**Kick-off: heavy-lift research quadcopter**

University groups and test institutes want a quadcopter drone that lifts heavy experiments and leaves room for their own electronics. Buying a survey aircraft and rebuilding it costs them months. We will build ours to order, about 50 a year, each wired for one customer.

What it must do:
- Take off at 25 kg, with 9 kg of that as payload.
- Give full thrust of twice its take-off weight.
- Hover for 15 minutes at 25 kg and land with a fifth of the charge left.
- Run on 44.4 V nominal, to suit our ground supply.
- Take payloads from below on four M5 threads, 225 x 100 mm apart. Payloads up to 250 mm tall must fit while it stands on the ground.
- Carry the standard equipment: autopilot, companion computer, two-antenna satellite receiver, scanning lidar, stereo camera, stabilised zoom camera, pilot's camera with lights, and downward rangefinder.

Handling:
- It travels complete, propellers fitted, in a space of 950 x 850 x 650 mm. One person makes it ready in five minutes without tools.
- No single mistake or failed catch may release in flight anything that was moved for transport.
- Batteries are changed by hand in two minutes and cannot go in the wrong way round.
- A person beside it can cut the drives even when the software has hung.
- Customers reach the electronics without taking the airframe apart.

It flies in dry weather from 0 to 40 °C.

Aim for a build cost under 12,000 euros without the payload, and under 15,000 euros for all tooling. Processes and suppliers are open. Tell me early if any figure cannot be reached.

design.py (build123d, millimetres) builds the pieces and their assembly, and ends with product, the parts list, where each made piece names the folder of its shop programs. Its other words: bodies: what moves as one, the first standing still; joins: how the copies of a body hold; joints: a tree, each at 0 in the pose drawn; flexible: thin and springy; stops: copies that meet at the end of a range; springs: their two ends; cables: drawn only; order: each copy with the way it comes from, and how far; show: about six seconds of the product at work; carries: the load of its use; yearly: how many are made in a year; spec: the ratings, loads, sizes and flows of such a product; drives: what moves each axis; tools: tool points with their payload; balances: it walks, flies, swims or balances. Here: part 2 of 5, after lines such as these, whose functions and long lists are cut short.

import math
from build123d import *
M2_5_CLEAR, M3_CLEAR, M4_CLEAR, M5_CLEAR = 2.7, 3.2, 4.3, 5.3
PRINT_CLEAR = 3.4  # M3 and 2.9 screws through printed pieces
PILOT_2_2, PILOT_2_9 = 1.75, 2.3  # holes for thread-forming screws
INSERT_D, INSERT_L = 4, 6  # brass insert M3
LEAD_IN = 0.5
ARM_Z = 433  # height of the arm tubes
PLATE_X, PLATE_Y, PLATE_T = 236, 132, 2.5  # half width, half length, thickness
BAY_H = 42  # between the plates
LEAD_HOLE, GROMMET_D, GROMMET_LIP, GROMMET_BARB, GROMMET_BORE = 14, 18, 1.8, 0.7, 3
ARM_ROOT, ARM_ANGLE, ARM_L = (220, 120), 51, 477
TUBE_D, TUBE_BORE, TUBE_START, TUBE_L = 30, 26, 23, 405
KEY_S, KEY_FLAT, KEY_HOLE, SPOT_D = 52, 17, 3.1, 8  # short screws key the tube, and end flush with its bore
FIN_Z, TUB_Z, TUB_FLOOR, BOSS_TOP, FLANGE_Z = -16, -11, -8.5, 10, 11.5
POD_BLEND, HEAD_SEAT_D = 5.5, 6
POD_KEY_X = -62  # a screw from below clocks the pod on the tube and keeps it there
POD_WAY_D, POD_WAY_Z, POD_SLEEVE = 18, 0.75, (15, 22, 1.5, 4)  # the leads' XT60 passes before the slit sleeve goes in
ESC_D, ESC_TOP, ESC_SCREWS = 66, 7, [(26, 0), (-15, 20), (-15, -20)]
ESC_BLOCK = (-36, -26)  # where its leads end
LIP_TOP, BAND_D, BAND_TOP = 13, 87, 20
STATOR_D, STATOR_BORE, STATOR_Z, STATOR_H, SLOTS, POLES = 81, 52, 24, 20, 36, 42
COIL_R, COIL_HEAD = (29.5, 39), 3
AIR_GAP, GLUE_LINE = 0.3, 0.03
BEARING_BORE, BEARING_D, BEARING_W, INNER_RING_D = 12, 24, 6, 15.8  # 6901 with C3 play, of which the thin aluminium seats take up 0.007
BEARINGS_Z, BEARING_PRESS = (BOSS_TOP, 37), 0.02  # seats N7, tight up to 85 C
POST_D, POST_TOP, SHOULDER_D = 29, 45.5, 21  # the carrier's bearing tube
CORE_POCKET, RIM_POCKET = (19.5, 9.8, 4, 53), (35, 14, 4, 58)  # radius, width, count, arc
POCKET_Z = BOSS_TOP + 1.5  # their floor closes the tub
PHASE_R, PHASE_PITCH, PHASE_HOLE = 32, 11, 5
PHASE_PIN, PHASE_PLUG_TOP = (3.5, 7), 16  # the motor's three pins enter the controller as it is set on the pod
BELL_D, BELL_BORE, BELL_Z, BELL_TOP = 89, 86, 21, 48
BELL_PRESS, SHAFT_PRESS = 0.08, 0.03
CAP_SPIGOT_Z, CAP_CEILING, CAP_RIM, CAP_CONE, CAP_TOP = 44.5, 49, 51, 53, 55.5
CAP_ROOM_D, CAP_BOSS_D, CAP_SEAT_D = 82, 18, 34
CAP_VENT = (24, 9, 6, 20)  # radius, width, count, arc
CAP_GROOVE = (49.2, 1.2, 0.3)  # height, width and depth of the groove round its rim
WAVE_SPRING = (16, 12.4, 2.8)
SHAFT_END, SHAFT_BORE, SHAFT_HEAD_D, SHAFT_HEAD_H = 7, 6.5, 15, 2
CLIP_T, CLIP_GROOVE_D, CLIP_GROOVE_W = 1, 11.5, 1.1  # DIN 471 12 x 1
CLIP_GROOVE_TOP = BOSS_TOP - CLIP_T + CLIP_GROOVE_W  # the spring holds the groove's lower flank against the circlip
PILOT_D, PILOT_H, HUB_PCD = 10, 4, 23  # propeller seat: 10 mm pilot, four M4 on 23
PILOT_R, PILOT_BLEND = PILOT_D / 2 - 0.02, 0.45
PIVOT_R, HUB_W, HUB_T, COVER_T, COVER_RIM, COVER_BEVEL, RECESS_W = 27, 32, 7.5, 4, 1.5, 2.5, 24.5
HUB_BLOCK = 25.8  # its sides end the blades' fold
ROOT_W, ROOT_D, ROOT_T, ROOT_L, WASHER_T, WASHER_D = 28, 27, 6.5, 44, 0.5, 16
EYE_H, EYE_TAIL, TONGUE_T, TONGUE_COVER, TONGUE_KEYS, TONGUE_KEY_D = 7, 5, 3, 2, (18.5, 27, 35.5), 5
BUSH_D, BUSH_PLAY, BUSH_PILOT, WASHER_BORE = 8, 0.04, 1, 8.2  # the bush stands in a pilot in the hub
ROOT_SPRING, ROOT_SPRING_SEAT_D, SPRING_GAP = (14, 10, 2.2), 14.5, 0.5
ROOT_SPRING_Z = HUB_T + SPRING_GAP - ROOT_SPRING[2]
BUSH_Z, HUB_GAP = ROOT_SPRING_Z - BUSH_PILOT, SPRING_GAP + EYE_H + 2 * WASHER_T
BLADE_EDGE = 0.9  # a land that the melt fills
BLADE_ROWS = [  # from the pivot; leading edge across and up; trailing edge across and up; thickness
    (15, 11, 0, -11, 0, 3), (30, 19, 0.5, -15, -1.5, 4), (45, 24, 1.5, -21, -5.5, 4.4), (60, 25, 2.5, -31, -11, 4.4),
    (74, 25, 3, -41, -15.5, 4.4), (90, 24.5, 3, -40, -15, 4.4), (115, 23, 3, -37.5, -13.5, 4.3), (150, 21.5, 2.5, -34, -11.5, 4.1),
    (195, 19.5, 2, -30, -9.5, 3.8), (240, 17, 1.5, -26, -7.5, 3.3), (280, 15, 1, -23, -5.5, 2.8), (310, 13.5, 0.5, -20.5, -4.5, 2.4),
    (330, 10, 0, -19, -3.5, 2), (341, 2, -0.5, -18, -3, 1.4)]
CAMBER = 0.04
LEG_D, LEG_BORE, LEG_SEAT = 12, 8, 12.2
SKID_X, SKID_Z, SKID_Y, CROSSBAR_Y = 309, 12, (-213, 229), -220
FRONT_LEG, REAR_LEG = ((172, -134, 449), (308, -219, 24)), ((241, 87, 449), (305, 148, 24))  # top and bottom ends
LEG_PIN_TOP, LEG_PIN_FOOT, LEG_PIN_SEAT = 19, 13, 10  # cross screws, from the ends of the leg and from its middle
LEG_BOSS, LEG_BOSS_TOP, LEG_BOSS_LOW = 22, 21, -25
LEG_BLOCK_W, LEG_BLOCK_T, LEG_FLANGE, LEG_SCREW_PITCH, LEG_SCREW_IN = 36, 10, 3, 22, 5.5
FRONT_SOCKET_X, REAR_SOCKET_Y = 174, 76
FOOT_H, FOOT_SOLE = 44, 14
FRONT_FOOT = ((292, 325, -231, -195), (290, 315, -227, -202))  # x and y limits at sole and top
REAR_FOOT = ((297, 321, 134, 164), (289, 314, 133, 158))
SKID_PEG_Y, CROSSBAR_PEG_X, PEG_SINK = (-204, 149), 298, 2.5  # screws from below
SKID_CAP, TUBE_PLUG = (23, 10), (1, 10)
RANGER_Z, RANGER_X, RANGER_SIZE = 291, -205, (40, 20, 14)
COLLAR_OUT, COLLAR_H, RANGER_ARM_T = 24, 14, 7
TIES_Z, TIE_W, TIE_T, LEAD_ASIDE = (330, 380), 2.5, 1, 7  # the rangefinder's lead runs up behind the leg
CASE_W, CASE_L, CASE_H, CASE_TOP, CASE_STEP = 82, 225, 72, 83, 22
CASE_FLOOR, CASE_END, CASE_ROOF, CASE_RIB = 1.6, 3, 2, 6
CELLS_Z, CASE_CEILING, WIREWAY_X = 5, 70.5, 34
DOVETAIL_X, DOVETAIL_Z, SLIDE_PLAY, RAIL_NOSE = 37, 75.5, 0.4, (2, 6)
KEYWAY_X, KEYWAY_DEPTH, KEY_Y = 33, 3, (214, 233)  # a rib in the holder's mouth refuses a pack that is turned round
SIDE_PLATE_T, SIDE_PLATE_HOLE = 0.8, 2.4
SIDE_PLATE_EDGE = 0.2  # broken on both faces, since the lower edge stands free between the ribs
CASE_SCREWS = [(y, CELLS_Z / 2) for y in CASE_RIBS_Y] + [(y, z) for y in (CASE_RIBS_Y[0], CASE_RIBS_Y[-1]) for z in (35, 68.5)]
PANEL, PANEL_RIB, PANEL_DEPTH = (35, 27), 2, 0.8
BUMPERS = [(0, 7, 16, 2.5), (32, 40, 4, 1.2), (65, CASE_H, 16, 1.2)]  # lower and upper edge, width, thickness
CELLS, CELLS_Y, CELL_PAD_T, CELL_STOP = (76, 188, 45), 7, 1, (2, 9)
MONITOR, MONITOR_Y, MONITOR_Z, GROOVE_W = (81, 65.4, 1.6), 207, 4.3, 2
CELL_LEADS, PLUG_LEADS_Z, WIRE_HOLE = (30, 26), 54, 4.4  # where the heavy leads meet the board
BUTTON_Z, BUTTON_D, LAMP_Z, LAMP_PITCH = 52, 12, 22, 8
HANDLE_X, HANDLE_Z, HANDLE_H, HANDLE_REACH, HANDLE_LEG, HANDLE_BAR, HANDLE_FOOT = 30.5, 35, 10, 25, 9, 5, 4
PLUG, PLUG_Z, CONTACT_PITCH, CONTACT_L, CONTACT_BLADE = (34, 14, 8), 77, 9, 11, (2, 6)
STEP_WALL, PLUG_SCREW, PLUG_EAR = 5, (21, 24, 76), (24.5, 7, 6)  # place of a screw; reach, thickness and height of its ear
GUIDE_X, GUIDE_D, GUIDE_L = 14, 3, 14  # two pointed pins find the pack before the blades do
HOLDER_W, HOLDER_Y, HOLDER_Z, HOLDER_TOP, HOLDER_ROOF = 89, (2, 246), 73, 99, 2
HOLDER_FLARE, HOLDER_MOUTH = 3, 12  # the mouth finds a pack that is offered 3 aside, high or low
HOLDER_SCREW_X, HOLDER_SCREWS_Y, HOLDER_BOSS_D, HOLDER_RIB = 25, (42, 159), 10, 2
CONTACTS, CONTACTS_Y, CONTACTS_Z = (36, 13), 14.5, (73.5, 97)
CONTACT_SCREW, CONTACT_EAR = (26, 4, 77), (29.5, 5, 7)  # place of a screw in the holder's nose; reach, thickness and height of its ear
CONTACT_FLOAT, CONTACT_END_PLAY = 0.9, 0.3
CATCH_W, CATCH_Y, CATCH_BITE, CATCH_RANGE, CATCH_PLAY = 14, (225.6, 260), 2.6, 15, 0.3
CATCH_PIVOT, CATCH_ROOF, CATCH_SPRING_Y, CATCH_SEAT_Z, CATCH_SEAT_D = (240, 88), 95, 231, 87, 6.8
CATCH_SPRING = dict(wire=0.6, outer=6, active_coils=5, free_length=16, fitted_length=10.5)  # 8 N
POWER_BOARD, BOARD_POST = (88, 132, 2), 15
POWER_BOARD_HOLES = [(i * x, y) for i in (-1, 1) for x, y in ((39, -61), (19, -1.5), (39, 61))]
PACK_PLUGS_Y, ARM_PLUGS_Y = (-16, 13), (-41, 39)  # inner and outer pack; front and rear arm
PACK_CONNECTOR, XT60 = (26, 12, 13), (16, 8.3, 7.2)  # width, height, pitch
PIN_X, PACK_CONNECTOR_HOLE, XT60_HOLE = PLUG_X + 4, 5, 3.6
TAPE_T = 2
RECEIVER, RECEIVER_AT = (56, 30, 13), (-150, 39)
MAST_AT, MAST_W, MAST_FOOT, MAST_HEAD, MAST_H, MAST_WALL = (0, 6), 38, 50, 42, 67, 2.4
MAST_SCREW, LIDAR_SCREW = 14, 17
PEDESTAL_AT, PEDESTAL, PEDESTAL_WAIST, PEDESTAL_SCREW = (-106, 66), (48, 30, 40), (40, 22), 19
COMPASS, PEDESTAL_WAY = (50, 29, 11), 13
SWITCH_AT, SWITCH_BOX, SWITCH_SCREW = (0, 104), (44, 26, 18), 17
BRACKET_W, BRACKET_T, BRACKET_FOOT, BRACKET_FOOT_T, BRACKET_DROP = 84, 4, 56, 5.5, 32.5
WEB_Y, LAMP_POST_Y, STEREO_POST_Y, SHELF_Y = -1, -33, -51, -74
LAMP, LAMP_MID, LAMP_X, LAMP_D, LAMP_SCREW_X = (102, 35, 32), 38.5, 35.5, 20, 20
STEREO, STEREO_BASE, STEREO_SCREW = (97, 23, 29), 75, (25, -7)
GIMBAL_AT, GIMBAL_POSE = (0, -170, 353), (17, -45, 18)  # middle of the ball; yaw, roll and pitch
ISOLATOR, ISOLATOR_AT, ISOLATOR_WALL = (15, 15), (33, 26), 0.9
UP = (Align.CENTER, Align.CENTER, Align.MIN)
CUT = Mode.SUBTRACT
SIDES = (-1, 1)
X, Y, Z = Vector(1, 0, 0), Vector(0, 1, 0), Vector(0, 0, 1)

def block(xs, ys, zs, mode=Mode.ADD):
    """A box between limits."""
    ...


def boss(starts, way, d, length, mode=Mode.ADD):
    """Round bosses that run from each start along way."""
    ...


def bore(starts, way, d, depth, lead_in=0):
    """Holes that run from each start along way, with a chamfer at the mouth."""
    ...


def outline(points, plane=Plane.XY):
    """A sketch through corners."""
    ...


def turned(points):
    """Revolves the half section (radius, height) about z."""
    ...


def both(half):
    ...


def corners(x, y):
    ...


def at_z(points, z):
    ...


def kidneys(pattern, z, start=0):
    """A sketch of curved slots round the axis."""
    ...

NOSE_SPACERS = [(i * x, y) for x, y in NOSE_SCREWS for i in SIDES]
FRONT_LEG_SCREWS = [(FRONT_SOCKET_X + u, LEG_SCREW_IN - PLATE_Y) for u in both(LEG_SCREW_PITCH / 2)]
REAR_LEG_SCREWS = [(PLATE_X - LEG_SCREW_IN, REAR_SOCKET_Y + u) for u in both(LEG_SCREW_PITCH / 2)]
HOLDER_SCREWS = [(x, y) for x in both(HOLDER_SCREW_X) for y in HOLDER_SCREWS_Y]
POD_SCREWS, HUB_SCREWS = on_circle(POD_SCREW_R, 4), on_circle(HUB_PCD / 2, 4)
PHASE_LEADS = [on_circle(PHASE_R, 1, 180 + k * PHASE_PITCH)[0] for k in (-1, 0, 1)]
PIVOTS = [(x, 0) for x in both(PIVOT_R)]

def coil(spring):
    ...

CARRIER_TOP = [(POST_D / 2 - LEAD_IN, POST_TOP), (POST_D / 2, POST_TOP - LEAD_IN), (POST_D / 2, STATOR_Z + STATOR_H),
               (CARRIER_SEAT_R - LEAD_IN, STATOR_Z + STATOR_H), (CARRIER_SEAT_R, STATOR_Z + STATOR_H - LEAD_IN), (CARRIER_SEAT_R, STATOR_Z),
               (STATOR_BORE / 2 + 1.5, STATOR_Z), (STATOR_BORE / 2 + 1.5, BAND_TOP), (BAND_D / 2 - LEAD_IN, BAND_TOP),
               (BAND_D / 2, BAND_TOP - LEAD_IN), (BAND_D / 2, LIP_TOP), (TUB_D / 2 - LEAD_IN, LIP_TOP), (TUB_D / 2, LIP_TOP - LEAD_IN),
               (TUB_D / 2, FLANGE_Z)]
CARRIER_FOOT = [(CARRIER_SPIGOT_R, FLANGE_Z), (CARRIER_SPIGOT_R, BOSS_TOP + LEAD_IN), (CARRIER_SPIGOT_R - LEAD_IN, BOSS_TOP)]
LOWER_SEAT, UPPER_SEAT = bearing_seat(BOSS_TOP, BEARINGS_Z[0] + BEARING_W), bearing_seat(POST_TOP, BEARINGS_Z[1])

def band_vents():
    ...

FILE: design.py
def make_stator_carrier():
    with BuildPart() as carrier:
        turned(CARRIER_TOP + CARRIER_FOOT + LOWER_SEAT + UPPER_SEAT[::-1])
        extrude(kidneys(CORE_POCKET, POCKET_Z), POST_TOP, mode=CUT)
        extrude(kidneys(RIM_POCKET, POCKET_Z), BAND_TOP, mode=CUT)
        extrude(band_vents(), BAND_TOP, mode=CUT)
        bore(at_z(POD_SCREWS, BOSS_TOP), Z, 4, BAND_TOP - BOSS_TOP)
        bore(at_z(PHASE_LEADS, BOSS_TOP), Z, PHASE_HOLE, POCKET_Z - BOSS_TOP)
    return carrier.part


def bush(outside, inside, length, edge=0.3):
    with BuildPart() as part:
        Cylinder(outside / 2, length, align=UP)
        chamfer(part.edges().filter_by(GeomType.CIRCLE), edge)
        Cylinder(inside / 2, length, align=UP, mode=CUT)
    return part.part


BLADE_BUSH = (BUSH_D - BUSH_PLAY, M5_CLEAR, HUB_T + HUB_GAP - BUSH_Z)


def make_rotor_ring():
    return bush(BELL_D, BELL_BORE, BELL_TOP - BELL_Z)


CAP_BOSS_Z = BEARINGS_Z[1] + BEARING_W + WAVE_SPRING[2]
CAP_SPIGOT_R, CAP_BORE_R = (BELL_BORE + BELL_PRESS) / 2, (BEARING_BORE - SHAFT_PRESS) / 2
CAP_FACE = [(CAP_SEAT_D / 2 - LEAD_IN, CAP_TOP), (CAP_SEAT_D / 2, CAP_TOP - LEAD_IN), (CAP_SEAT_D / 2, CAP_CONE), (BELL_D / 2 - 1.5, CAP_RIM),
            (BELL_D / 2, CAP_RIM - 1)]
CAP_VEE = [(BELL_D / 2 - CAP_GROOVE[2] * (k == 0), CAP_GROOVE[0] + k * CAP_GROOVE[1] / 2) for k in (1, 0, -1)]
CAP_SPIGOT = [(BELL_D / 2, BELL_TOP + 0.3), (BELL_D / 2 - 0.3, BELL_TOP), (CAP_SPIGOT_R, BELL_TOP), (CAP_SPIGOT_R, CAP_SPIGOT_Z + LEAD_IN),
              (CAP_SPIGOT_R - LEAD_IN, CAP_SPIGOT_Z)]
CAP_BORE = [(CAP_BORE_R, CAP_TOP - SHAFT_HEAD_H - LEAD_IN), (CAP_BORE_R + LEAD_IN, CAP_TOP - SHAFT_HEAD_H),
            (SHAFT_HEAD_D / 2 + 0.1, CAP_TOP - SHAFT_HEAD_H), (SHAFT_HEAD_D / 2 + 0.1, CAP_TOP)]


def make_bell_cap():
    """The finished bell is balanced to grade G 6.3, with putty in the corner of the room under the cap."""
    underside = [(CAP_ROOM_D / 2, CAP_SPIGOT_Z), (CAP_ROOM_D / 2, CAP_CEILING), (CAP_BOSS_D / 2, CAP_CEILING), (CAP_BOSS_D / 2, CAP_BOSS_Z),
                 (CAP_BORE_R, CAP_BOSS_Z)]
    with BuildPart() as cap:
        turned(CAP_FACE + CAP_VEE + CAP_SPIGOT + underside + CAP_BORE)
        extrude(kidneys(CAP_VENT, CAP_CEILING), CAP_TOP - CAP_CEILING, mode=CUT)
        bore(at_z(HUB_SCREWS, CAP_TOP), -Z, 4, CAP_TOP - CAP_CEILING)
    return cap.part


def make_motor_shaft():
    r, head, pilot = BEARING_BORE / 2, SHAFT_HEAD_D / 2, PILOT_R
    with BuildPart() as shaft:
        turned([(SHAFT_BORE / 2, SHAFT_END), (r - LEAD_IN, SHAFT_END), (r, SHAFT_END + LEAD_IN), (r, CAP_TOP - SHAFT_HEAD_H),
                (head, CAP_TOP - SHAFT_HEAD_H), (head, CAP_TOP), (pilot + PILOT_BLEND, CAP_TOP), (pilot, CAP_TOP + PILOT_BLEND),
                (pilot, CAP_TOP + PILOT_H - LEAD_IN), (pilot - LEAD_IN, CAP_TOP + PILOT_H), (SHAFT_BORE / 2, CAP_TOP + PILOT_H)])
        for z in (CLIP_GROOVE_TOP, CAP_TOP - SHAFT_HEAD_H):  # the circlip's groove, and the grinding wheel's run-out
            with BuildSketch(Plane.XY.offset(z)):
                Circle(r + 1)
                Circle(CLIP_GROOVE_D / 2, mode=CUT)
            extrude(amount=-CLIP_GROOVE_W, mode=CUT)
    return shaft.part


# ======== Propellers ========

def make_hub():
    with BuildPart() as hub:
        with BuildSketch():
            SlotCenterToCenter(2 * PIVOT_R, HUB_W)
        extrude(amount=HUB_T)
        block(both(HUB_BLOCK / 2), both(HUB_W / 2), (HUB_T, HUB_T + HUB_GAP))
        bore([(0, 0, 0)], Z, PILOT_D, HUB_T + HUB_GAP, LEAD_IN)
        bore(at_z(HUB_SCREWS, 0), Z, M4_CLEAR, HUB_T + HUB_GAP)
        bore(at_z(PIVOTS, 0), Z, 5, HUB_T)
        bore(at_z(PIVOTS, BUSH_Z), Z, BUSH_D, BUSH_PILOT)
        bore(at_z(PIVOTS, ROOT_SPRING_Z), Z, ROOT_SPRING_SEAT_D, HUB_T - ROOT_SPRING_Z)
    return hub.part


def make_hub_cover():
    with BuildPart() as cover:
        with BuildSketch():
            SlotCenterToCenter(2 * PIVOT_R, HUB_W)
        extrude(amount=COVER_T + COVER_RIM)
        chamfer(cover.edges().group_by(Axis.Z)[-1], COVER_BEVEL)
        with BuildSketch(Plane.XY.offset(COVER_T)):
            SlotCenterToCenter(2 * PIVOT_R, RECESS_W)
        extrude(amount=COVER_RIM, mode=CUT)
        bore(at_z(HUB_SCREWS, 0), Z, M4_CLEAR, COVER_T)
        bore(at_z(PIVOTS, 0), Z, M5_CLEAR, COVER_T)
    return cover.part


def make_blade_bush():
    return bush(*BLADE_BUSH)


def blade_rows(count=30):
    """Sections at even steps along the outline, on curves that pass through the given rows and never overshoot them."""
    steps = [math.hypot(b[0] - a[0], 2 * max(abs(v - u) for u, v in zip(a[1:], b[1:]))) for a, b in zip(BLADE_ROWS, BLADE_ROWS[1:])]
    rates = [[(v - u) / h for u, v in zip(a, b)] for a, b, h in zip(BLADE_ROWS, BLADE_ROWS[1:], steps)]
    slopes = [rates[0], *([2 * p * q / (p + q) if p * q > 0 else 0 for p, q in zip(a, b)] for a, b in zip(rates, rates[1:])), rates[-1]]
    rows = []
    for i in range(count):
        s, k = i * sum(steps) / (count - 1), 0
        while k < len(steps) - 1 and s > steps[k]:
            s, k = s - steps[k], k + 1
        t, h = s / steps[k], steps[k]
        rows.append([(1 + 2 * t) * (1 - t) ** 2 * a + t * (1 - t) ** 2 * h * p + t * t * (3 - 2 * t) * b + t * t * (t - 1) * h * q
                     for a, b, p, q in zip(BLADE_ROWS[k], BLADE_ROWS[k + 1], slopes[k], slopes[k + 1])])
    return rows


CHORD_STEPS = [(1 - math.cos(math.radians(12 * k))) / (1 - math.cos(math.radians(120))) for k in range(11)]


def aerofoil(row, hand, side):
    """Points along a blade's section from leading to trailing edge: its back (side 1), its face (-1) or its middle line (0)."""
    x, nose_y, nose_z, tail_y, tail_z, thick = row
    points = []
    for u in CHORD_STEPS:
        bulge = CAMBER * (nose_y - tail_y) * math.tanh((x - BLADE_ROWS[0][0]) / 50) * 4 * u * (1 - u)
        half = BLADE_EDGE / 2 + (thick - BLADE_EDGE) / 2 * 2.6 * math.sqrt(u) * (1 - u)
        points.append(Vector(x, hand * (nose_y + (tail_y - nose_y) * u), nose_z + (tail_z - nose_z) * u + bulge + side * half))
    return points


ROOT_SIDE = [(0, ROOT_D / 2), (HUB_W / 2, ROOT_W / 2), (ROOT_L, ROOT_W / 4)]


def root_plan():
    with BuildSketch() as plan:
        Circle(ROOT_D / 2)
        Polygon(*[(x, -y) for x, y in ROOT_SIDE], *ROOT_SIDE[::-1], align=None)
    return plan.sketch


def eye_boss():
    """It stands proud of the root on both sides, and its oblong shape holds it in the mould."""
    with BuildPart() as part:
        with BuildSketch():
            with Locations((EYE_TAIL / 2, 0)):
                SlotCenterToCenter(EYE_TAIL, WASHER_D)
        extrude(amount=EYE_H / 2, both=True)
    return part.part


def make_blade_eye():
    r, (waist, _), (end, narrow) = ROOT_D / 2 - TONGUE_COVER, *ROOT_SIDE[1:]
    side = [(0, r), (waist, r), (end - TONGUE_COVER, narrow - TONGUE_COVER)]
    with BuildPart() as eye:
        with BuildSketch() as plan:
            Circle(r)
            Polygon(*[(x, -y) for x, y in side], *side[::-1], align=None)
            fillet([v for v in plan.vertices() if v.X > 1], 3)
            with Locations(*[(x, 0) for x in TONGUE_KEYS]):
                Circle(TONGUE_KEY_D / 2, mode=CUT)
        extrude(amount=TONGUE_T / 2, both=True)
        add(eye_boss())
        bore([(0, 0, EYE_H / 2)], -Z, BUSH_D, EYE_H)
        chamfer([e for e in eye.edges().filter_by(GeomType.CIRCLE) if abs(e.radius - BUSH_D / 2) < 0.01], 0.3)
    return eye.part


def blade_outside(hand):
    """hand: 1 for a right-hand blade, which turns counter-clockwise as seen from above."""
    with BuildPart() as part:
        sections = []
        for row in blade_rows():
            back, face = (aerofoil(row, hand, side) for side in (1, -1))
            curve = lambda points: Edge.make_spline(points, parameters=list(range(len(points))))
            sections.append(Face(Wire([curve(back), Edge.make_line(back[-1], face[-1]), curve(face[::-1]), Edge.make_line(face[0], back[0])])))
        loft(sections)
        extrude(root_plan(), ROOT_T / 2, both=True, taper=1)
    return part.part


def blade(hand):
    """Blades are sorted into pairs whose moments about the pivot agree within 0.1 %."""
    with BuildPart() as part:
        add(blade_outside(hand))
        add(eye_boss(), mode=CUT)
        add(make_blade_eye(), mode=CUT)
    return part.part


def make_left_hand_blade():
    return blade(-1)


def make_right_hand_blade():
    return blade(1)


# ======== Landing frame ========

def leg_plane(leg, side, outward):
    """At the leg's top end: z runs down the leg, x as nearly outward as it can."""
    top, low = (Vector(side * x, y, z) for x, y, z in leg)
    down, outward = (low - top).normalized(), Vector(side * outward.X, outward.Y, 0)
    return Plane(top, x_dir=outward - down * outward.dot(down), z_dir=down)


def leg_length(leg):
    return round((Vector(leg[1]) - Vector(leg[0])).length)


def leg_pin(leg, side, outward, foot):
    """The middle of a leg at a cross screw, and the way to the screw's head."""
    plane = leg_plane(leg, side, outward)
    way = plane.x_dir if not foot or leg is FRONT_LEG else plane.y_dir * -math.copysign(1, plane.y_dir.Y)
    return plane.origin + plane.z_dir * (leg_length(leg) - LEG_PIN_FOOT if foot else LEG_PIN_TOP), way


def socket_origin(leg, side):
    return Vector(side * FRONT_SOCKET_X, -PLATE_Y, ARM_Z) if leg is FRONT_LEG else Vector(side * PLATE_X, REAR_SOCKET_Y, ARM_Z)


def foot_origin(leg, side):
    return Vector(side * SKID_X, leg[1][1], 0)


def cross_screw_holes(middle, way):
    """Seat and pilot hole of a screw through a leg."""
    bore([middle + way * LEG_PIN_SEAT], way, 6.5, 8)
    bore([middle + way * LEG_PIN_SEAT], -way, PILOT_2_9, 2 * LEG_PIN_SEAT)


def leg_socket(leg, side, outward, screws):
    """A block between the plates with a slanting boss outside them."""
    origin, plane = socket_origin(leg, side), leg_plane(leg, side, outward)
    edge = Plane((0, 0, 0), x_dir=(side * outward.X, outward.Y, 0), z_dir=Z)
    top, (middle, way) = plane.origin - origin, leg_pin(leg, side, outward, False)
    with BuildPart() as socket:
        with BuildSketch(Plane(top, plane.x_dir, plane.z_dir)):
            RectangleRounded(LEG_BOSS, LEG_BOSS, 3)
        extrude(amount=2 * BAY_H, both=True)
        with Locations(edge):
            block((0.2, 40), both(40), (LEG_BOSS_LOW, LEG_BOSS_TOP), Mode.INTERSECT)
            block((-LEG_BLOCK_T, 0.2), both(LEG_BLOCK_W / 2), both(BAY_H / 2))
            block((0.2, LEG_FLANGE), both(LEG_BLOCK_W / 2), (LEG_BOSS_LOW, BAY_H / 2))
        bore([top], plane.z_dir, LEG_SEAT, 2 * BAY_H)
        cross_screw_holes(middle - origin, way)
        for up in SIDES:
            bore([Vector(side * x, y, ARM_Z + up * BAY_H / 2) - origin for x, y in screws], -up * Z, INSERT_D, INSERT_L + 1)
    return socket.part


def make_front_left_leg_socket():
    return leg_socket(FRONT_LEG, -1, -Y, FRONT_LEG_SCREWS)


def make_front_right_leg_socket():
    return leg_socket(FRONT_LEG, 1, -Y, FRONT_LEG_SCREWS)


def make_rear_left_leg_socket():
    return leg_socket(REAR_LEG, -1, X, REAR_LEG_SCREWS)


def make_rear_right_leg_socket():
    return leg_socket(REAR_LEG, 1, X, REAR_LEG_SCREWS)


def foot_pegs(leg, side):
    """Where screws from below lock skid and crossbar."""
    return [(side * SKID_X, SKID_PEG_Y[0]), (side * CROSSBAR_PEG_X, CROSSBAR_Y)] if leg is FRONT_LEG else [(side * SKID_X, SKID_PEG_Y[1])]


def foot(leg, side, outward, limits):
    origin, plane = foot_origin(leg, side), leg_plane(leg, side, outward)
    middle, way = leg_pin(leg, side, outward, True)
    with BuildPart() as part:
        for z, (x0, x1, y0, y1) in zip((0, FOOT_SOLE, FOOT_H), (limits[0], *limits)):
            with BuildSketch(Plane.XY.offset(z)):
                with Locations((side * (x0 + x1) / 2 - origin.X, (y0 + y1) / 2 - origin.Y)):
                    RectangleRounded(x1 - x0, y1 - y0, 3)
        loft(ruled=True)
        bore([plane.origin + plane.z_dir * leg_length(leg) - origin], -plane.z_dir, LEG_SEAT, FOOT_H)
        cross_screw_holes(middle - origin, way)
        bore([Vector(origin.X, SKID_Y[0], SKID_Z) - origin], Y, LEG_SEAT, SKID_Y[1] - SKID_Y[0])
        if leg is FRONT_LEG:
            bore([Vector(-2 * SKID_X, CROSSBAR_Y, SKID_Z) - origin], X, LEG_SEAT, 4 * SKID_X)
        pegs = [Vector(x, y, 0) - origin for x, y in foot_pegs(leg, side)]
        bore(pegs, Z, 6.5, PEG_SINK)
        bore(pegs, Z, PILOT_2_9, PEG_SINK + 20)
    return part.part


def make_front_left_foot():
    return foot(FRONT_LEG, -1, -Y, FRONT_FOOT)


def make_front_right_foot():
    return foot(FRONT_LEG, 1, -Y, FRONT_FOOT)


def make_rear_left_foot():
    return foot(REAR_LEG, -1, X, REAR_FOOT)


def make_rear_right_foot():
    return foot(REAR_LEG, 1, X, REAR_FOOT)


RANGER_LEG = leg_plane(REAR_LEG, -1, X)
BEHIND_LEG = RANGER_LEG.z_dir.cross(Vector(2, -1, 0)).normalized() * -1


def up_the_leg(z):
    return RANGER_LEG.origin + RANGER_LEG.z_dir * ((z - RANGER_LEG.origin.Z) / RANGER_LEG.z_dir.Z)


RANGER_ORIGIN = up_the_leg(RANGER_Z)
RANGER_REACH = RANGER_X - RANGER_ORIGIN.X
RANGER_SCREWS = [(RANGER_REACH + x, 0) for x in both(RANGER_SIZE[0] / 2 - 4)]
COLLAR_SCREW, COLLAR_EAR = (-14, RANGER_ARM_T - COLLAR_H / 2), 6

def make_rangefinder_bracket():
    """A slit collar on the rear left leg, with an arm under the packs."""
    with BuildPart() as bracket:
        with BuildSketch(Plane.XY.offset(RANGER_ARM_T)):
            Circle(COLLAR_OUT / 2)
            with Locations((COLLAR_SCREW[0] + 3, 0)):
                RectangleRounded(16, 2 * COLLAR_EAR, 2)
        extrude(amount=-COLLAR_H)
        with BuildSketch():
            with Locations(((RANGER_REACH + RANGER_SIZE[0] / 2) / 2, 0)):
                RectangleRounded(RANGER_REACH + RANGER_SIZE[0] / 2, RANGER_SIZE[1], 3)
        extrude(amount=RANGER_ARM_T)
        bore([RANGER_LEG.z_dir * -COLLAR_H], RANGER_LEG.z_dir, LEG_D + 0.1, 3 * COLLAR_H)
        block((-COLLAR_OUT, 0), both(1), both(COLLAR_H), CUT)
        bore([(COLLAR_SCREW[0], -COLLAR_OUT, COLLAR_SCREW[1])], Y, PRINT_CLEAR, 2 * COLLAR_OUT)
        for way in SIDES:
            bore([(COLLAR_SCREW[0], way * COLLAR_EAR, COLLAR_SCREW[1])], way * Y, 8.5, COLLAR_OUT)  # room for a nut driver
        bore(at_z(RANGER_SCREWS, 0), Z, PRINT_CLEAR, RANGER_ARM_T)
    return bracket.part


# ======== Packs and their holders ========

def across(points, width):
    """The side view (y, z) as a sketch, half a width to the left of x = 0."""
    return outline(points, Plane.YZ.offset(-width / 2))


def mirrored_outline(half, plane):
    return outline(half + [(-u, v) for u, v in half[::-1]], plane)


def vee(depth, top, y):
    """Section of the keyway or its key, at y."""
    return outline([(KEYWAY_X - depth, top), (KEYWAY_X, top - depth), (KEYWAY_X + depth, top)], Plane.XZ.offset(-y))


PLUG_SCREWS = [(x, *PLUG_SCREW[1:]) for x in both(PLUG_SCREW[0])]


def make_pack_case():
    """A frame that is open at both sides, with a dovetail along its top."""
    w, rise = CASE_W / 2, CASE_W / 2 - DOVETAIL_X
    inner, cells_end = CASE_TOP - CASE_ROOF, CELLS_Y + CELLS[1] + 1
    with BuildPart() as case:
        block(both(w), (0, CASE_L), (0, CASE_H))
        rail = [(DOVETAIL_X, CASE_H), (DOVETAIL_X, DOVETAIL_Z), (w, DOVETAIL_Z + rise), (w, CASE_TOP)]
        extrude(mirrored_outline(rail, Plane.XZ.offset(-CASE_L)), CASE_L - CASE_STEP, dir=-Y)
        extrude(vee(KEYWAY_DEPTH, CASE_TOP, CASE_L), CASE_L, dir=-Y, mode=CUT)
        for side in SIDES:
            nose = [(side * w, CASE_STEP + RAIL_NOSE[1]), (side * w, CASE_STEP), (side * (w - RAIL_NOSE[0]), CASE_STEP)]
            extrude(outline(nose, Plane.XY.offset(DOVETAIL_Z)), CASE_TOP, dir=Z, mode=CUT)
        # the cells' room, the ribs under its floor and the wireway over it
        block(both(w), (CASE_END, CASE_L - CASE_END), (CELLS_Z, CASE_CEILING), CUT)
        block(both(w), (CASE_END, CASE_L - CASE_END), (0, CELLS_Z - CASE_FLOOR), CUT)
        way = [(WIREWAY_X, CASE_CEILING), (WIREWAY_X - inner + CASE_CEILING, inner)]
        extrude(mirrored_outline(way, Plane.XZ.offset(CASE_END - CASE_L)), CASE_L - CASE_STEP - CASE_END - STEP_WALL, dir=-Y, mode=CUT)
        for y, z in CASE_SCREWS:
            block(both(w), (y - CASE_RIB / 2, y + CASE_RIB / 2), (0, CELLS_Z) if z < CELLS_Z else (z - CASE_RIB / 2, z + CASE_RIB / 2))
        block(both(w), (cells_end, cells_end + CELL_STOP[0]), (CELLS_Z, CELL_STOP[1]))
        groove = (MONITOR_Y - 2, MONITOR_Y + GROOVE_W + 2)
        block(both(w), groove, (0, MONITOR_Z + 2))
        for side in SIDES:
            extrude(outline([(side * w, CASE_CEILING), (side * w, CASE_CEILING - 3), (side * (WIREWAY_X + 3), CASE_CEILING - 3),
                             (side * WIREWAY_X, CASE_CEILING)], Plane.XZ.offset(-groove[0])), groove[1] - groove[0], dir=Y)
        block(both(w), (MONITOR_Y - 0.2, MONITOR_Y - 0.2 + GROOVE_W), (MONITOR_Z, MONITOR_Z + MONITOR[1] + 0.3), CUT)
        bore([(x, CASE_L, HANDLE_Z) for x in both(HANDLE_X)], -Y, PILOT_2_9, CASE_RIB)
        block(both(PLUG[0] / 2 + 0.1), (CASE_STEP, CASE_STEP + PLUG[1]), (PLUG_Z - PLUG[2] / 2 - 0.1, inner), CUT)
        bore(PLUG_SCREWS, Y, M2_5_CLEAR + 0.2, STEP_WALL)
        bore(PLUG_SCREWS, -Y, 5.2, STEP_WALL)
        # four sunk panels leave a cross of ribs on the front; bumpers guard its corners and the screws between them
        with BuildSketch(Plane.XZ):
            with Locations((0, CASE_H / 2)):
                with GridLocations(PANEL[0] + PANEL_RIB, PANEL[1] + PANEL_RIB, 2, 2):
                    Rectangle(*PANEL)
        extrude(amount=-PANEL_DEPTH, taper=45, mode=CUT)
        for side in SIDES:
            for low, high, width, thick in BUMPERS:
                pad = [(w, PANEL_DEPTH), (w, -thick), (w - width, -thick), (w - width - thick - 2 * PANEL_DEPTH, PANEL_DEPTH)]
                extrude(outline([(side * x, y) for x, y in pad], Plane.XY.offset(low)), high - low, dir=Z)
            bore([(side * w, y, z) for y, z in CASE_SCREWS], -side * X, PILOT_2_2, 8)
        bore([(0, CASE_L, BUTTON_Z)], -Y, BUTTON_D + 0.2, CASE_END)
        bore([(k * LAMP_PITCH, CASE_L, LAMP_Z) for k in (-1.5, -0.5, 0.5, 1.5)], -Y, 2.5, CASE_END)
    return case.part


def make_pack_handle():
    """About the middle of its feet; the fingers pull here while the thumb presses the catch."""
    with BuildPart() as handle:
        with BuildSketch() as plan:
            Rectangle(2 * HANDLE_X + HANDLE_LEG, HANDLE_REACH, align=(Align.CENTER, Align.MIN))
            Rectangle(2 * HANDLE_X - HANDLE_LEG, HANDLE_REACH - HANDLE_BAR, align=(Align.CENTER, Align.MIN), mode=CUT)
            fillet([v for v in plan.vertices() if v.Y > 1 and abs(v.X) < HANDLE_X], 4)
            fillet(plan.vertices().group_by(Axis.Y)[-1], 1)
        extrude(amount=HANDLE_H / 2, both=True)
        bore([(x, 0, 0) for x in both(HANDLE_X)], Y, M3_CLEAR, HANDLE_FOOT)
        bore([(x, HANDLE_FOOT, 0) for x in both(HANDLE_X)], Y, HEAD_SEAT_D, HANDLE_REACH)
    return handle.part


def make_pack_side_plate():
    with BuildPart() as plate:
        with BuildSketch():
            with Locations((CASE_L / 2, CASE_H / 2)):
                RectangleRounded(CASE_L, CASE_H, 2)
        extrude(amount=SIDE_PLATE_T)
        chamfer(plate.faces().filter_by(Axis.Z).edges(), SIDE_PLATE_EDGE)
        bore(at_z(CASE_SCREWS, 0), Z, SIDE_PLATE_HOLE, SIDE_PLATE_T)
    return plate.part


def pad(length, width, thickness):
    with BuildPart() as part:
        with BuildSketch():
            RectangleRounded(length, width, 2)
        extrude(amount=thickness)
    return part.part


def make_cell_pad():
    return pad(*CELLS[:2], CELL_PAD_T)


def make_mounting_pad():
    return pad(*RECEIVER[:2], TAPE_T)


MONITOR_MIDDLE = MONITOR_Z + MONITOR[1] / 2
CELL_PADS, PLUG_PADS = (CELL_LEADS[0], CELL_LEADS[1] - MONITOR_MIDDLE), (CONTACT_PITCH, PLUG_LEADS_Z - MONITOR_MIDDLE)


def make_pack_board():
    with BuildPart() as board:
        Box(*MONITOR, align=UP)
        bore([(side * x, y, 0) for x, y in (CELL_PADS, PLUG_PADS) for side in SIDES], Z, WIRE_HOLE, MONITOR[2])
    return board.part


CHEEK_X = (CATCH_W / 2 + CATCH_PLAY, CATCH_W / 2 + 6)
CONTACT_SCREWS = [(x, *CONTACT_SCREW[1:]) for x in both(CONTACT_SCREW[0])]


def make_pack_holder():
    """A channel whose lips carry the pack's dovetail; contacts sit in its nose, and a catch over its flared mouth."""
    w, lip, wall = HOLDER_W / 2, DOVETAIL_X + SLIDE_PLAY, CASE_W / 2 + SLIDE_PLAY
    ceiling, clear, (front, back) = HOLDER_TOP - HOLDER_ROOF, CASE_TOP + 1, HOLDER_Y
    throat, at = back - HOLDER_MOUTH, lambda y: Plane.XZ.offset(-y)
    outside = lambda flare: [(w + flare, HOLDER_Z + 0.8 * flare), (w + flare, clear + 3), (w, clear + 3 + 2 * HOLDER_FLARE), (w, HOLDER_TOP)]
    channel = lambda flare: [(lip + flare, HOLDER_Z), (lip + flare, DOVETAIL_Z + SLIDE_PLAY), (wall + flare, DOVETAIL_Z + wall - DOVETAIL_X),
                             (wall + flare, clear), (w - 2 + flare, clear + 2), (w - 2, clear + 2 + 2 * HOLDER_FLARE), (w - 2, ceiling)]
    with BuildPart() as holder:
        nose = [(front, HOLDER_Z), (front, HOLDER_Z + 3), (front + 3, HOLDER_TOP), (throat, HOLDER_TOP), (throat, HOLDER_Z)]
        extrude(across(nose, HOLDER_W), HOLDER_W, dir=X)
        extrude(mirrored_outline(channel(0), at(throat)), throat - CASE_STEP, dir=-Y, mode=CUT)
        for section, mode in ((outside, Mode.ADD), (channel, CUT)):
            loft([mirrored_outline(section(0), at(throat)), mirrored_outline(section(HOLDER_FLARE), at(back))], ruled=True, mode=mode)
        for start, end in (HOLDER_SCREWS_Y, (HOLDER_SCREWS_Y[1], CATCH_Y[0] - 4)):  # windows
            with BuildSketch(Plane.XY.offset(ceiling)):
                with Locations((0, (start + end) / 2)):
                    RectangleRounded(HOLDER_W - 20, end - start - 20, 8)
            extrude(amount=HOLDER_ROOF, mode=CUT)
        # ribs keep the lips from spreading, and the last two carry the catch and the key
        for y in (*HOLDER_SCREWS_Y, KEY_Y[0] + HOLDER_RIB / 2, throat - HOLDER_RIB / 2):
            block(both(w), (y - HOLDER_RIB / 2, y + HOLDER_RIB / 2), (clear, ceiling))
        block([KEYWAY_X + x for x in both(KEYWAY_DEPTH)], KEY_Y, (clear, ceiling))
        key = KEYWAY_DEPTH + clear - CASE_TOP - 2 * SLIDE_PLAY
        extrude(vee(key, clear, KEY_Y[0]), KEY_Y[1] - KEY_Y[0] - 3, dir=Y)
        loft([vee(key, clear, KEY_Y[1] - 3), vee(key - 0.7, clear, KEY_Y[1])], ruled=True)
        boss(at_z(HOLDER_SCREWS, HOLDER_TOP), -Z, HOLDER_BOSS_D, INSERT_L + 5)
        bore(at_z(HOLDER_SCREWS, HOLDER_TOP), -Z, INSERT_D, INSERT_L + 5)
        contacts = [CONTACTS_Y + y for y in both(CONTACTS[1] / 2)]
        ears, room = (contacts[0], contacts[0] + CONTACT_EAR[1] + CONTACT_END_PLAY), CONTACT_FLOAT + 0.2
        for side in SIDES:
            block((side * (CONTACTS[0] / 2 + 3), side * (lip - 2)), ears, (HOLDER_Z, ceiling), CUT)
        block(both(CONTACTS[0] / 2 + 3), (CASE_STEP, CASE_STEP + 2), (clear, ceiling))
        block(both(CONTACTS[0] / 2 + room), (contacts[0], CASE_STEP), (HOLDER_Z, clear), CUT)
        block(both(CONTACTS[0] / 2 + room), (contacts[0], contacts[1] + CONTACT_END_PLAY), (HOLDER_Z, HOLDER_TOP), CUT)
        block(both(CONTACT_EAR[0]), ears, (HOLDER_Z, CONTACT_SCREW[2] + CONTACT_EAR[2] / 2 + room), CUT)
        block(both(30), (front, front + 2.5), (HOLDER_Z + 7.5, HOLDER_Z + 14), CUT)
        bore(CONTACT_SCREWS, Y, PILOT_2_2, CASE_STEP - CONTACT_SCREW[1])
        bore(CONTACT_SCREWS, -Y, 5.2, CONTACT_SCREW[1])
        # the catch's fork
        block(both(CHEEK_X[1]), (KEY_Y[0], back), (clear, HOLDER_TOP))
        block(both(CHEEK_X[0]), (KEY_Y[0] + HOLDER_RIB, back), (CASE_TOP, CATCH_ROOF), CUT)
        extrude(across([(back - 3, clear), (back, clear), (back, clear + 2)], 2 * CHEEK_X[1]), 2 * CHEEK_X[1], dir=X, mode=CUT)
        bore([(CHEEK_X[1], *CATCH_PIVOT)], -X, PILOT_2_9, 2 * CHEEK_X[1])
        bore([(CHEEK_X[1], *CATCH_PIVOT)], X, 6.5, HOLDER_W)  # for the pivot screw and its driver
        bore([(0, CATCH_SPRING_Y, CATCH_ROOF)], Z, CATCH_SEAT_D, CATCH_SEAT_Z + CATCH_SPRING["fitted_length"] - CATCH_ROOF)
    return holder.part


def make_pack_catch():
    """A sprung lever whose tooth drops behind the pack: the pack's edge lifts its ramp going in, a pull turns it further shut, and a
    thumb presses its tail down to let go."""
    (front, back), (y, z), low = CATCH_Y, CATCH_PIVOT, CASE_TOP - CATCH_BITE
    swing = math.radians(CATCH_RANGE)
    top = z + (CATCH_ROOF - z - (y - front) * math.sin(swing)) / math.cos(swing)
    side = [(front, top), (front, CASE_TOP), (front + 0.6, low), (front + 2, low), (y - 4, CASE_TOP + 1), (y + 3, CASE_TOP + 1.3),
            (back, CATCH_ROOF - 4), (back, CATCH_ROOF), (y + 2, CATCH_ROOF), (y - 2, top)]
    with BuildPart() as catch:
        extrude(across(side, CATCH_W), CATCH_W, dir=X)
        bore([(-CATCH_W / 2, y, z)], X, M3_CLEAR, CATCH_W)
        bore([(0, CATCH_SPRING_Y, CATCH_SEAT_Z)], Z, CATCH_SEAT_D, CATCH_ROOF)
    return catch.part


def make_catch_spring():
    return coil(CATCH_SPRING)


def make_power_board():
    with BuildPart() as board:
        Box(*POWER_BOARD, align=UP)
        bore(at_z(POWER_BOARD_HOLES, 0), Z, M3_CLEAR, POWER_BOARD[2])
        for size, hole, rows in ((PACK_CONNECTOR, PACK_CONNECTOR_HOLE, PACK_PLUGS_Y), (XT60, XT60_HOLE, ARM_PLUGS_Y)):
            bore([(x, y + v, 0) for y in rows for x, v in corners(PIN_X, size[2] / 2)], Z, hole, POWER_BOARD[2])
    return board.part


# ======== Mounts on the deck and at the nose ========

LIDAR_SCREWS = [(-LIDAR_SCREW, -LIDAR_SCREW), (LIDAR_SCREW, LIDAR_SCREW)]


def make_mast():
    room = MAST_W - 2 * MAST_WALL
    with BuildPart() as mast:
        for z, width in ((0, MAST_FOOT), (2, MAST_FOOT), (6, MAST_W + 4), (14, MAST_W), (MAST_H - 21, MAST_W), (MAST_H - 16, MAST_HEAD),
                         (MAST_H, MAST_HEAD)):
            with BuildSketch(Plane.XY.offset(z)):
                RectangleRounded(width, width, 3)
        loft(ruled=True)
        with BuildSketch():  # hollow, with a column for screws in each corner
            Rectangle(room, room)
            with Locations(*corners(MAST_SCREW + 1, MAST_SCREW + 1)):
                RectangleRounded(10, 10, 3, mode=CUT)
        extrude(amount=MAST_H, mode=CUT)
        with BuildSketch(Plane.XZ):
            with Locations((0, 25)):
                Ellipse(3.5, 13)
        extrude(amount=MAST_W, mode=CUT)
        bore(at_z(corners(MAST_SCREW, MAST_SCREW), 0), Z, PILOT_2_9, 10)
        bore(at_z(LIDAR_SCREWS, MAST_H), -Z, PILOT_2_2, 8)
    return mast.part


def make_pedestal():
    """Four legs under a tray for the compass."""
    length, width, height = PEDESTAL
    with BuildPart() as stand:
        for z, size in ((0, (length, width)), (6, (length, width)), (7, (length - 3, width - 3)), (26, PEDESTAL_WAIST),
                        (height - 4, (length - 2, width - 2)), (height, (length - 2, width - 2))):
            with BuildSketch(Plane.XY.offset(z)):
                RectangleRounded(*size, 5)
        loft(ruled=True)
        arch = lambda half: [(-half, 7), (half, 7), (half * 0.7, 24), (0, height - 6), (-half * 0.7, 24)]
        extrude(outline(arch(11), Plane.XZ), width, both=True, mode=CUT)
        extrude(outline(arch(5), Plane.YZ), length, both=True, mode=CUT)
        room = GROMMET_D / 2 + 0.5
        way = [(0, 0), (room, 0), (room, 2), (LEAD_HOLE / 2, 6), (LEAD_HOLE / 2, 7), (PEDESTAL_WAY / 2, 8), (PEDESTAL_WAY / 2, height), (0, height)]
        revolve(outline(way, Plane.XZ), Axis.Z, mode=CUT)
        bore([(x, 0, 0) for x in both(PEDESTAL_SCREW)], Z, PILOT_2_9, 8)
    return stand.part


def make_switch_housing():
    length, width, height = SWITCH_BOX
    with BuildPart() as housing:
        with BuildSketch():
            RectangleRounded(length, width, 4)
        extrude(amount=height / 2)
        for z, size in ((height / 2, length - 4), (height, width)):
            with BuildSketch(Plane.XY.offset(z)):
                RectangleRounded(size, width, 4)
        loft()
        bore([(0, 0, 0)], Z, width - 5, height - 2)
        bore([(0, 0, 0)], Z, BUTTON_D + 0.2, height)
        bore([(x, 0, 0) for x in both(SWITCH_SCREW)], Z, PILOT_2_9, 8)
    return housing.part


ISOLATORS = [(x, GIMBAL_AT[1] + PLATE_Y + y) for x, y in corners(*ISOLATOR_AT)]


def make_front_bracket():
    """One section, extruded across: a foot on the deck, a box in front of the body, a shelf for the gimbal and a post for the lamps."""
    t, foot, low = BRACKET_T, BRACKET_FOOT_T, -BRACKET_DROP
    seat = LAMP_MID - LAMP[2] / 2
    with BuildPart() as bracket:
        side = [(BRACKET_FOOT, 0), (BRACKET_FOOT, foot), (LAMP_POST_Y + t + 10, foot), (LAMP_POST_Y + t, t + 14), (LAMP_POST_Y + t, LAMP_MID + 8),
                (LAMP_POST_Y, LAMP_MID + 8), (LAMP_POST_Y, seat), (STEREO_POST_Y - 6, seat), (STEREO_POST_Y, STEREO[2] / 2), (STEREO_POST_Y, low + t),
                (SHELF_Y, low + t), (SHELF_Y, low), (WEB_Y, low), (WEB_Y, 0)]
        extrude(across(side, BRACKET_W), BRACKET_W, dir=X)
        block(both(BRACKET_W), (STEREO_POST_Y + t, WEB_Y - t), (low + t, 0), CUT)
        block(both(BRACKET_W), (STEREO_POST_Y + 3, LAMP_POST_Y), (t, seat - 3), CUT)
        for way in SIDES:
            extrude(outline([(way * BRACKET_W / 2, BRACKET_FOOT - 28), (way * BRACKET_W / 2, BRACKET_FOOT),
                             (way * (BRACKET_W / 2 - 20), BRACKET_FOOT)]), foot, dir=Z, mode=CUT)
        bore([(x, y + PLATE_Y, 0) for x, y in NOSE_SPACERS], Z, PRINT_CLEAR, foot)
        bore(at_z(ISOLATORS, low), Z, PRINT_CLEAR, t)
        bore([(x, y, 0) for x, y in ISOLATORS if y > STEREO_POST_Y], Z, 7, foot)  # for the driver
        stereo = [(x, STEREO_POST_Y, STEREO_SCREW[1]) for x in both(STEREO_SCREW[0])]
        bore(stereo, Y, PRINT_CLEAR, t)
        bore([(x, WEB_Y, z) for x, _, z in stereo], -Y, 7, t)  # for the driver
        bore([(x, LAMP_POST_Y, LAMP_MID) for x in both(LAMP_SCREW_X)], Y, PRINT_CLEAR, t)
        # ways for the leads and their plugs
        bore([(0, LAMP_POST_Y, LAMP_MID - 2)], Y, LEAD_HOLE, t)
        bore([(0, -14, 0)], Z, LEAD_HOLE, foot + 4)
        bore([(0, WEB_Y, -18)], -Y, 18, t)
        bore([(0, GIMBAL_AT[1] + PLATE_Y, low)], Z, LEAD_HOLE, t)
    return bracket.part


# ======== Bought parts ========

def shank(d, length):
    tip = 0.12 * d
    return [(0, -length), (d / 2 - tip, -length), (d / 2, tip - length), (d / 2, 0)]


def hex_socket(flats, top, depth):
    with BuildSketch(Plane.XY.offset(top)) as socket:
        RegularPolygon(flats / 2, 6, major_radius=False)
    extrude(socket.sketch, -depth, mode=CUT)


def make_button_screw(d, length):  # ISO 7380
    head, high, key = {2.5: (4.7, 1.4, 1.5), 3: (5.7, 1.65, 2), 4: (7.6, 2.2, 2.5), 5: (9.5, 2.75, 3)}[d]
    with BuildPart() as screw:
        turned(shank(d, length) + [(head / 2, 0), (head / 2, 0.15 * high), (0.455 * head, 0.4 * high), (0.35 * head, 0.75 * high),
                                   (0.22 * head, high), (0, high)])
        hex_socket(key, high, 0.6 * high)
    return screw.part


def make_cap_screw(d, length):  # ISO 4762
    head, key = {3: (5.5, 2.5), 4: (7, 3)}[d]
    with BuildPart() as screw:
        turned(shank(d, length) + [(head / 2, 0), (head / 2, 0.9 * d), (0.45 * head, d), (0, d)])
        hex_socket(key, d, 0.55 * d)
    return screw.part


def make_tapping_screw(d, length):
    head, high = {2.2: (4.2, 1.8), 2.9: (5.5, 2.4)}[d]
    with BuildPart() as screw:
        turned([(0, -length), (0.1 * d, -length), (d / 2, 0.8 * d - length), (d / 2, 0), (head / 2, 0), (head / 2, 0.55 * high),
                (head / 3, high), (0, high)])
        for recess in ((head / 4, 0.3), (0.3, head / 4)):
            block(both(recess[0]), both(recess[1]), (high / 2, high), CUT)
    return screw.part


def hexagon(d, flats, height):
    with BuildPart() as part:
        with BuildSketch():
            RegularPolygon(flats / 2, 6, major_radius=False)
            Circle(d / 2, mode=CUT)
        extrude(amount=height)
    return part.part


def make_standoff(d, flats, length, thread=None):
    """Tapped through, or so deep from each end."""
    with BuildPart() as standoff:
        Cylinder(0.59 * flats, length, align=UP)
        chamfer(standoff.edges().filter_by(GeomType.CIRCLE), 0.08 * flats)
        with BuildSketch():
            RegularPolygon(flats / 2, 6, major_radius=False, rotation=30)
        extrude(amount=length, mode=Mode.INTERSECT)
        bore([(0, 0, 0)], Z, d, thread or length)
        bore([(0, 0, length)], -Z, d, thread or length)
    return standoff.part


def make_lock_nut(d):  # ISO 10511
    flats, body, high = {3: (5.5, 2.4, 4), 4: (7, 3.2, 5)}[d]
    with BuildPart() as nut:
        add(hexagon(d, flats, body))
        turned([(d / 2, body), (0.47 * flats, body), (0.4 * flats, high), (d / 2, high)])
    return nut.part


def ring(outside, inside, height):
    with BuildPart() as part:
        Cylinder(outside / 2, height, align=UP)
        Cylinder(inside / 2, height, align=UP, mode=CUT)
    return part.part


def make_insert():
    with BuildPart() as insert:
        turned([(1.5, 0), (INSERT_D / 2, 0), (INSERT_D / 2, -INSERT_L), (1.5, -INSERT_L)])
    return insert.part


def make_dowel(d, length):  # ISO 8734
    with BuildPart() as pin:
        turned([(0, 0), (0.46 * d, 0), (d / 2, 0.16 * d), (d / 2, length), (0, length)])
        fillet(pin.edges().filter_by(GeomType.CIRCLE).sort_by(Axis.Z)[-1], 0.08 * d)
    return pin.part


def make_bearing_outer_ring():
    r, shield, race = BEARING_D / 2, INNER_RING_D / 2 + 0.05, SHOULDER_D / 2
    with BuildPart() as outer:
        turned([(shield, 0.3), (race, 0.3), (race, 0), (r - 0.3, 0), (r, 0.3), (r, BEARING_W - 0.3), (r - 0.3, BEARING_W), (race, BEARING_W),
                (race, BEARING_W - 0.3), (shield, BEARING_W - 0.3)])
    return outer.part


def make_circlip():  # DIN 471 12 x 1
    inner, lug, back, wide, gap = CLIP_GROOVE_D / 2, 3.3, 1.8, 3.4, 3.3
    with BuildPart() as clip:
        with BuildSketch():
            with Locations((0, 0.2 * back)):
                Circle(inner + 0.8 * back)
            with Locations(*[(x, -0.6 * inner) for x in both((gap + wide) / 2)]):
                Rectangle(wide, inner + lug, align=(Align.CENTER, Align.MAX))
            Circle(inner + lug, mode=Mode.INTERSECT)
            Circle(inner, mode=CUT)
            Rectangle(gap, inner + 2 * lug, align=(Align.CENTER, Align.MAX), mode=CUT)
            with Locations(*[(x, -6.5) for x in both((gap + wide) / 2)]):
                Circle(0.85, mode=CUT)
        extrude(amount=CLIP_T)
    return clip.part


def make_stator_stack():
    with BuildPart() as stack:
        with BuildSketch():
            Circle(COIL_R[0] - 0.5)
            with PolarLocations(sum(COIL_R) / 2, SLOTS):
                Rectangle(COIL_R[1] - COIL_R[0] + 2, 2.2)
            with PolarLocations(COIL_R[1] + 1.2, SLOTS):
                Rectangle(2, 5.4)
            Circle(STATOR_D / 2, mode=Mode.INTERSECT)
            Circle(STATOR_BORE / 2, mode=CUT)
        extrude(amount=STATOR_H)
    return stack.part


def make_stator_winding():
    """A coil round each tooth, joined by the ring of their connections."""
    with BuildPart() as one:
        with BuildSketch(Plane.YZ.offset(COIL_R[0])):
            with Locations((0, STATOR_H / 2)):
                RectangleRounded(4.8, STATOR_H + 2 * COIL_HEAD, 2)
                Rectangle(2.3, STATOR_H + 0.1, mode=CUT)
        extrude(amount=COIL_R[1] - COIL_R[0])
    with BuildPart() as winding:
        with PolarLocations(0, SLOTS):
            add(one.part)
        turned([(PHASE_R - 2, -COIL_HEAD - 0.4), (PHASE_R + 2, -COIL_HEAD - 0.4), (PHASE_R + 2, -1.5), (PHASE_R - 2, -1.5)])
    return winding.part


def make_magnet_ring():
    inner, outer = STATOR_D / 2 + AIR_GAP, BELL_BORE / 2 - GLUE_LINE
    with BuildPart() as magnets:
        add(ring(2 * outer, 2 * inner, STATOR_H))
        with BuildSketch():
            with PolarLocations(inner, POLES):
                Rectangle(2 * (outer - inner - 0.3), 0.9)
        extrude(amount=STATOR_H, mode=CUT)
    return magnets.part


def make_speed_controller():
    """A potted board: transistors on a metal base, capacitors, and a block with the leads and the sockets for the motor's pins."""
    top = ESC_TOP - TUB_FLOOR
    with BuildPart() as esc:
        Cylinder(ESC_D / 2, 5.5, align=UP)
        with Locations((0, 0, 5.5)):
            with GridLocations(8, 9, 3, 4):
                Box(6, 6, 1.5, align=UP)
        boss([(-12, y, 10) for y in both(25)], X, 10, 24)
        block(ESC_BLOCK, both(10), (0, top))
        bore(at_z(PHASE_LEADS, top), -Z, PHASE_PIN[0], PHASE_PIN[1] + 0.5, LEAD_IN)
        bore(at_z(ESC_SCREWS, 0), Z, 3, 4.5)
    return esc.part


def make_phase_plug():
    """Lies in a pocket of the carrier; three collars insulate its pins where they pass the floor."""
    d, depth = PHASE_PIN
    with BuildPart() as plug:
        extrude(kidneys((PHASE_R + 0.5, PHASE_HOLE + 1.5, 1, 2 * PHASE_PITCH), POCKET_Z, 180), PHASE_PLUG_TOP - POCKET_Z)
        boss(at_z(PHASE_LEADS, POCKET_Z), -Z, PHASE_HOLE - 0.1, POCKET_Z - ESC_TOP - 0.5)
        with Locations(*at_z(PHASE_LEADS, ESC_TOP + 0.5)):
            add(make_bullet(d, depth + 0.5))
    return plug.part


def make_bullet(d, length):
    with BuildPart() as pin:
        turned(shank(d, length) + [(0, 0)])
    return pin.part


def carbon_tube(outside, inside, length, through):
    """Bought cut and drilled; along z. through: height, way and diameter of the holes across it."""
    with BuildPart() as tube:
        add(ring(outside, inside, length))
        for z, way, d in through:
            bore([Z * z - way * outside], way, d, 2 * outside)
    return tube.part


def make_arm_tube():
    """The holes for the key screws at both ends are drilled in one jig, so that the motor's axis stands upright."""
    with BuildPart() as tube:
        add(carbon_tube(TUBE_D, TUBE_BORE, TUBE_L, [(KEY_S - TUBE_START, Y, KEY_HOLE)]))
        bore([(0, 0, ARM_L + POD_KEY_X - TUBE_START)], -Y, KEY_HOLE, TUBE_D)
    return tube.part


def make_leg(leg):
    return carbon_tube(LEG_D, LEG_BORE, leg_length(leg), [(LEG_PIN_TOP, X, 3), (leg_length(leg) - LEG_PIN_FOOT, X if leg is FRONT_LEG else Y, 3)])


def make_skid_cap():
    d, length = SKID_CAP
    with BuildPart() as cap:
        Cylinder(d / 2, length, align=UP)
        fillet(cap.edges().filter_by(GeomType.CIRCLE), 1.5)
        bore([(0, 0, 0)], Z, LEG_D - 0.2, length - 3)
    return cap.part


def make_grommet(panel):
    """The panel lies under z = 0, between the flange and a tapered barb."""
    hole, r, tip = GROMMET_BORE / 2, LEAD_HOLE / 2, -panel - 3
    with BuildPart() as grommet:
        turned([(hole, tip), (r - 0.5, tip), (r + GROMMET_BARB, -panel - 0.5), (r + GROMMET_BARB, -panel), (r, -panel), (r, 0), (GROMMET_D / 2, 0),
                (GROMMET_D / 2, GROMMET_LIP - 0.6), (GROMMET_D / 2 - 0.6, GROMMET_LIP), (hole, GROMMET_LIP)])
    return grommet.part


def make_cable_tie():
    """Drawn shut round a leg and the lead that lies at +x."""
    with BuildPart() as tie:
        with BuildSketch():
            for margin, mode in ((TIE_T, Mode.ADD), (0, CUT)):
                with BuildSketch(mode=mode):
                    leg, lead = LEG_D / 2 + margin, LEAD_ASIDE - LEG_D / 2 + margin
                    sine = (leg - lead) / LEAD_ASIDE
                    flank = [(leg * sine, leg * math.sqrt(1 - sine ** 2)), (LEAD_ASIDE + lead * sine, lead * math.sqrt(1 - sine ** 2))]
                    Circle(leg)
                    Polygon(*[(x, -y) for x, y in flank], *flank[::-1], align=None)
                    with Locations((LEAD_ASIDE, 0)):
                        Circle(lead)
        extrude(amount=TIE_W / 2, both=True)
        block((LEAD_ASIDE + 1.2, LEAD_ASIDE + 4.8), both(2.5), both(2.35))
    return tie.part


def make_cable_sleeve():
    hole, flange, thick, length = POD_SLEEVE
    with BuildPart() as sleeve:
        turned([(hole / 2, -length), (POD_WAY_D / 2, -length), (POD_WAY_D / 2, 0), (flange / 2, 0), (flange / 2, thick), (hole / 2 + 1, thick),
                (hole / 2, thick - 1)])
    return sleeve.part


def make_tube_plug():
    head, length = TUBE_PLUG
    with BuildPart() as plug:
        turned([(0, -length), (LEG_BORE / 2 - 1, -length), (LEG_BORE / 2, 2 - length), (LEG_BORE / 2, 0), (LEG_D / 2, 0),
                (LEG_D / 2, head), (0, head)])
    return plug.part


def make_cell_block():
    width, length, height = CELLS
    with BuildPart() as cells:
        for k in range(6):
            with BuildSketch(Plane.XZ):
                with Locations((0, (k + 0.5) * height / 6)):
                    RectangleRounded(width, height / 6 + (0.2 if 0 < k < 5 else 0), 3)
            extrude(amount=-length)
    return cells.part


def make_pack_plug():
    """In the pack's coordinates. Slots for two power blades and, between them, a tongue of six signal contacts."""
    (reach, thick, high), wall = PLUG_EAR, CASE_STEP + STEP_WALL
    with BuildPart() as plug:
        block(both(PLUG[0] / 2), (CASE_STEP, CASE_STEP + PLUG[1]), [PLUG_Z + z for z in both(PLUG[2] / 2)])
        block(both(reach), (wall, wall + thick), [PLUG_SCREW[2] + z for z in both(high / 2)])
        bore([(x, wall, z) for x, _, z in PLUG_SCREWS], Y, 2.5, thick)
        bore([(x, CASE_STEP, PLUG_Z) for x in both(GUIDE_X)], Y, GUIDE_D + 0.1, GUIDE_L - 0.5, LEAD_IN)
        with BuildSketch(Plane.XZ.offset(-CASE_STEP)):
            with Locations(*[(k * CONTACT_PITCH, PLUG_Z) for k in (-1, 0, 1)]):
                Rectangle(CONTACT_BLADE[0] + 0.2, CONTACT_BLADE[1] + 0.4)
        extrude(amount=-CONTACT_L, mode=CUT)
    return plug.part
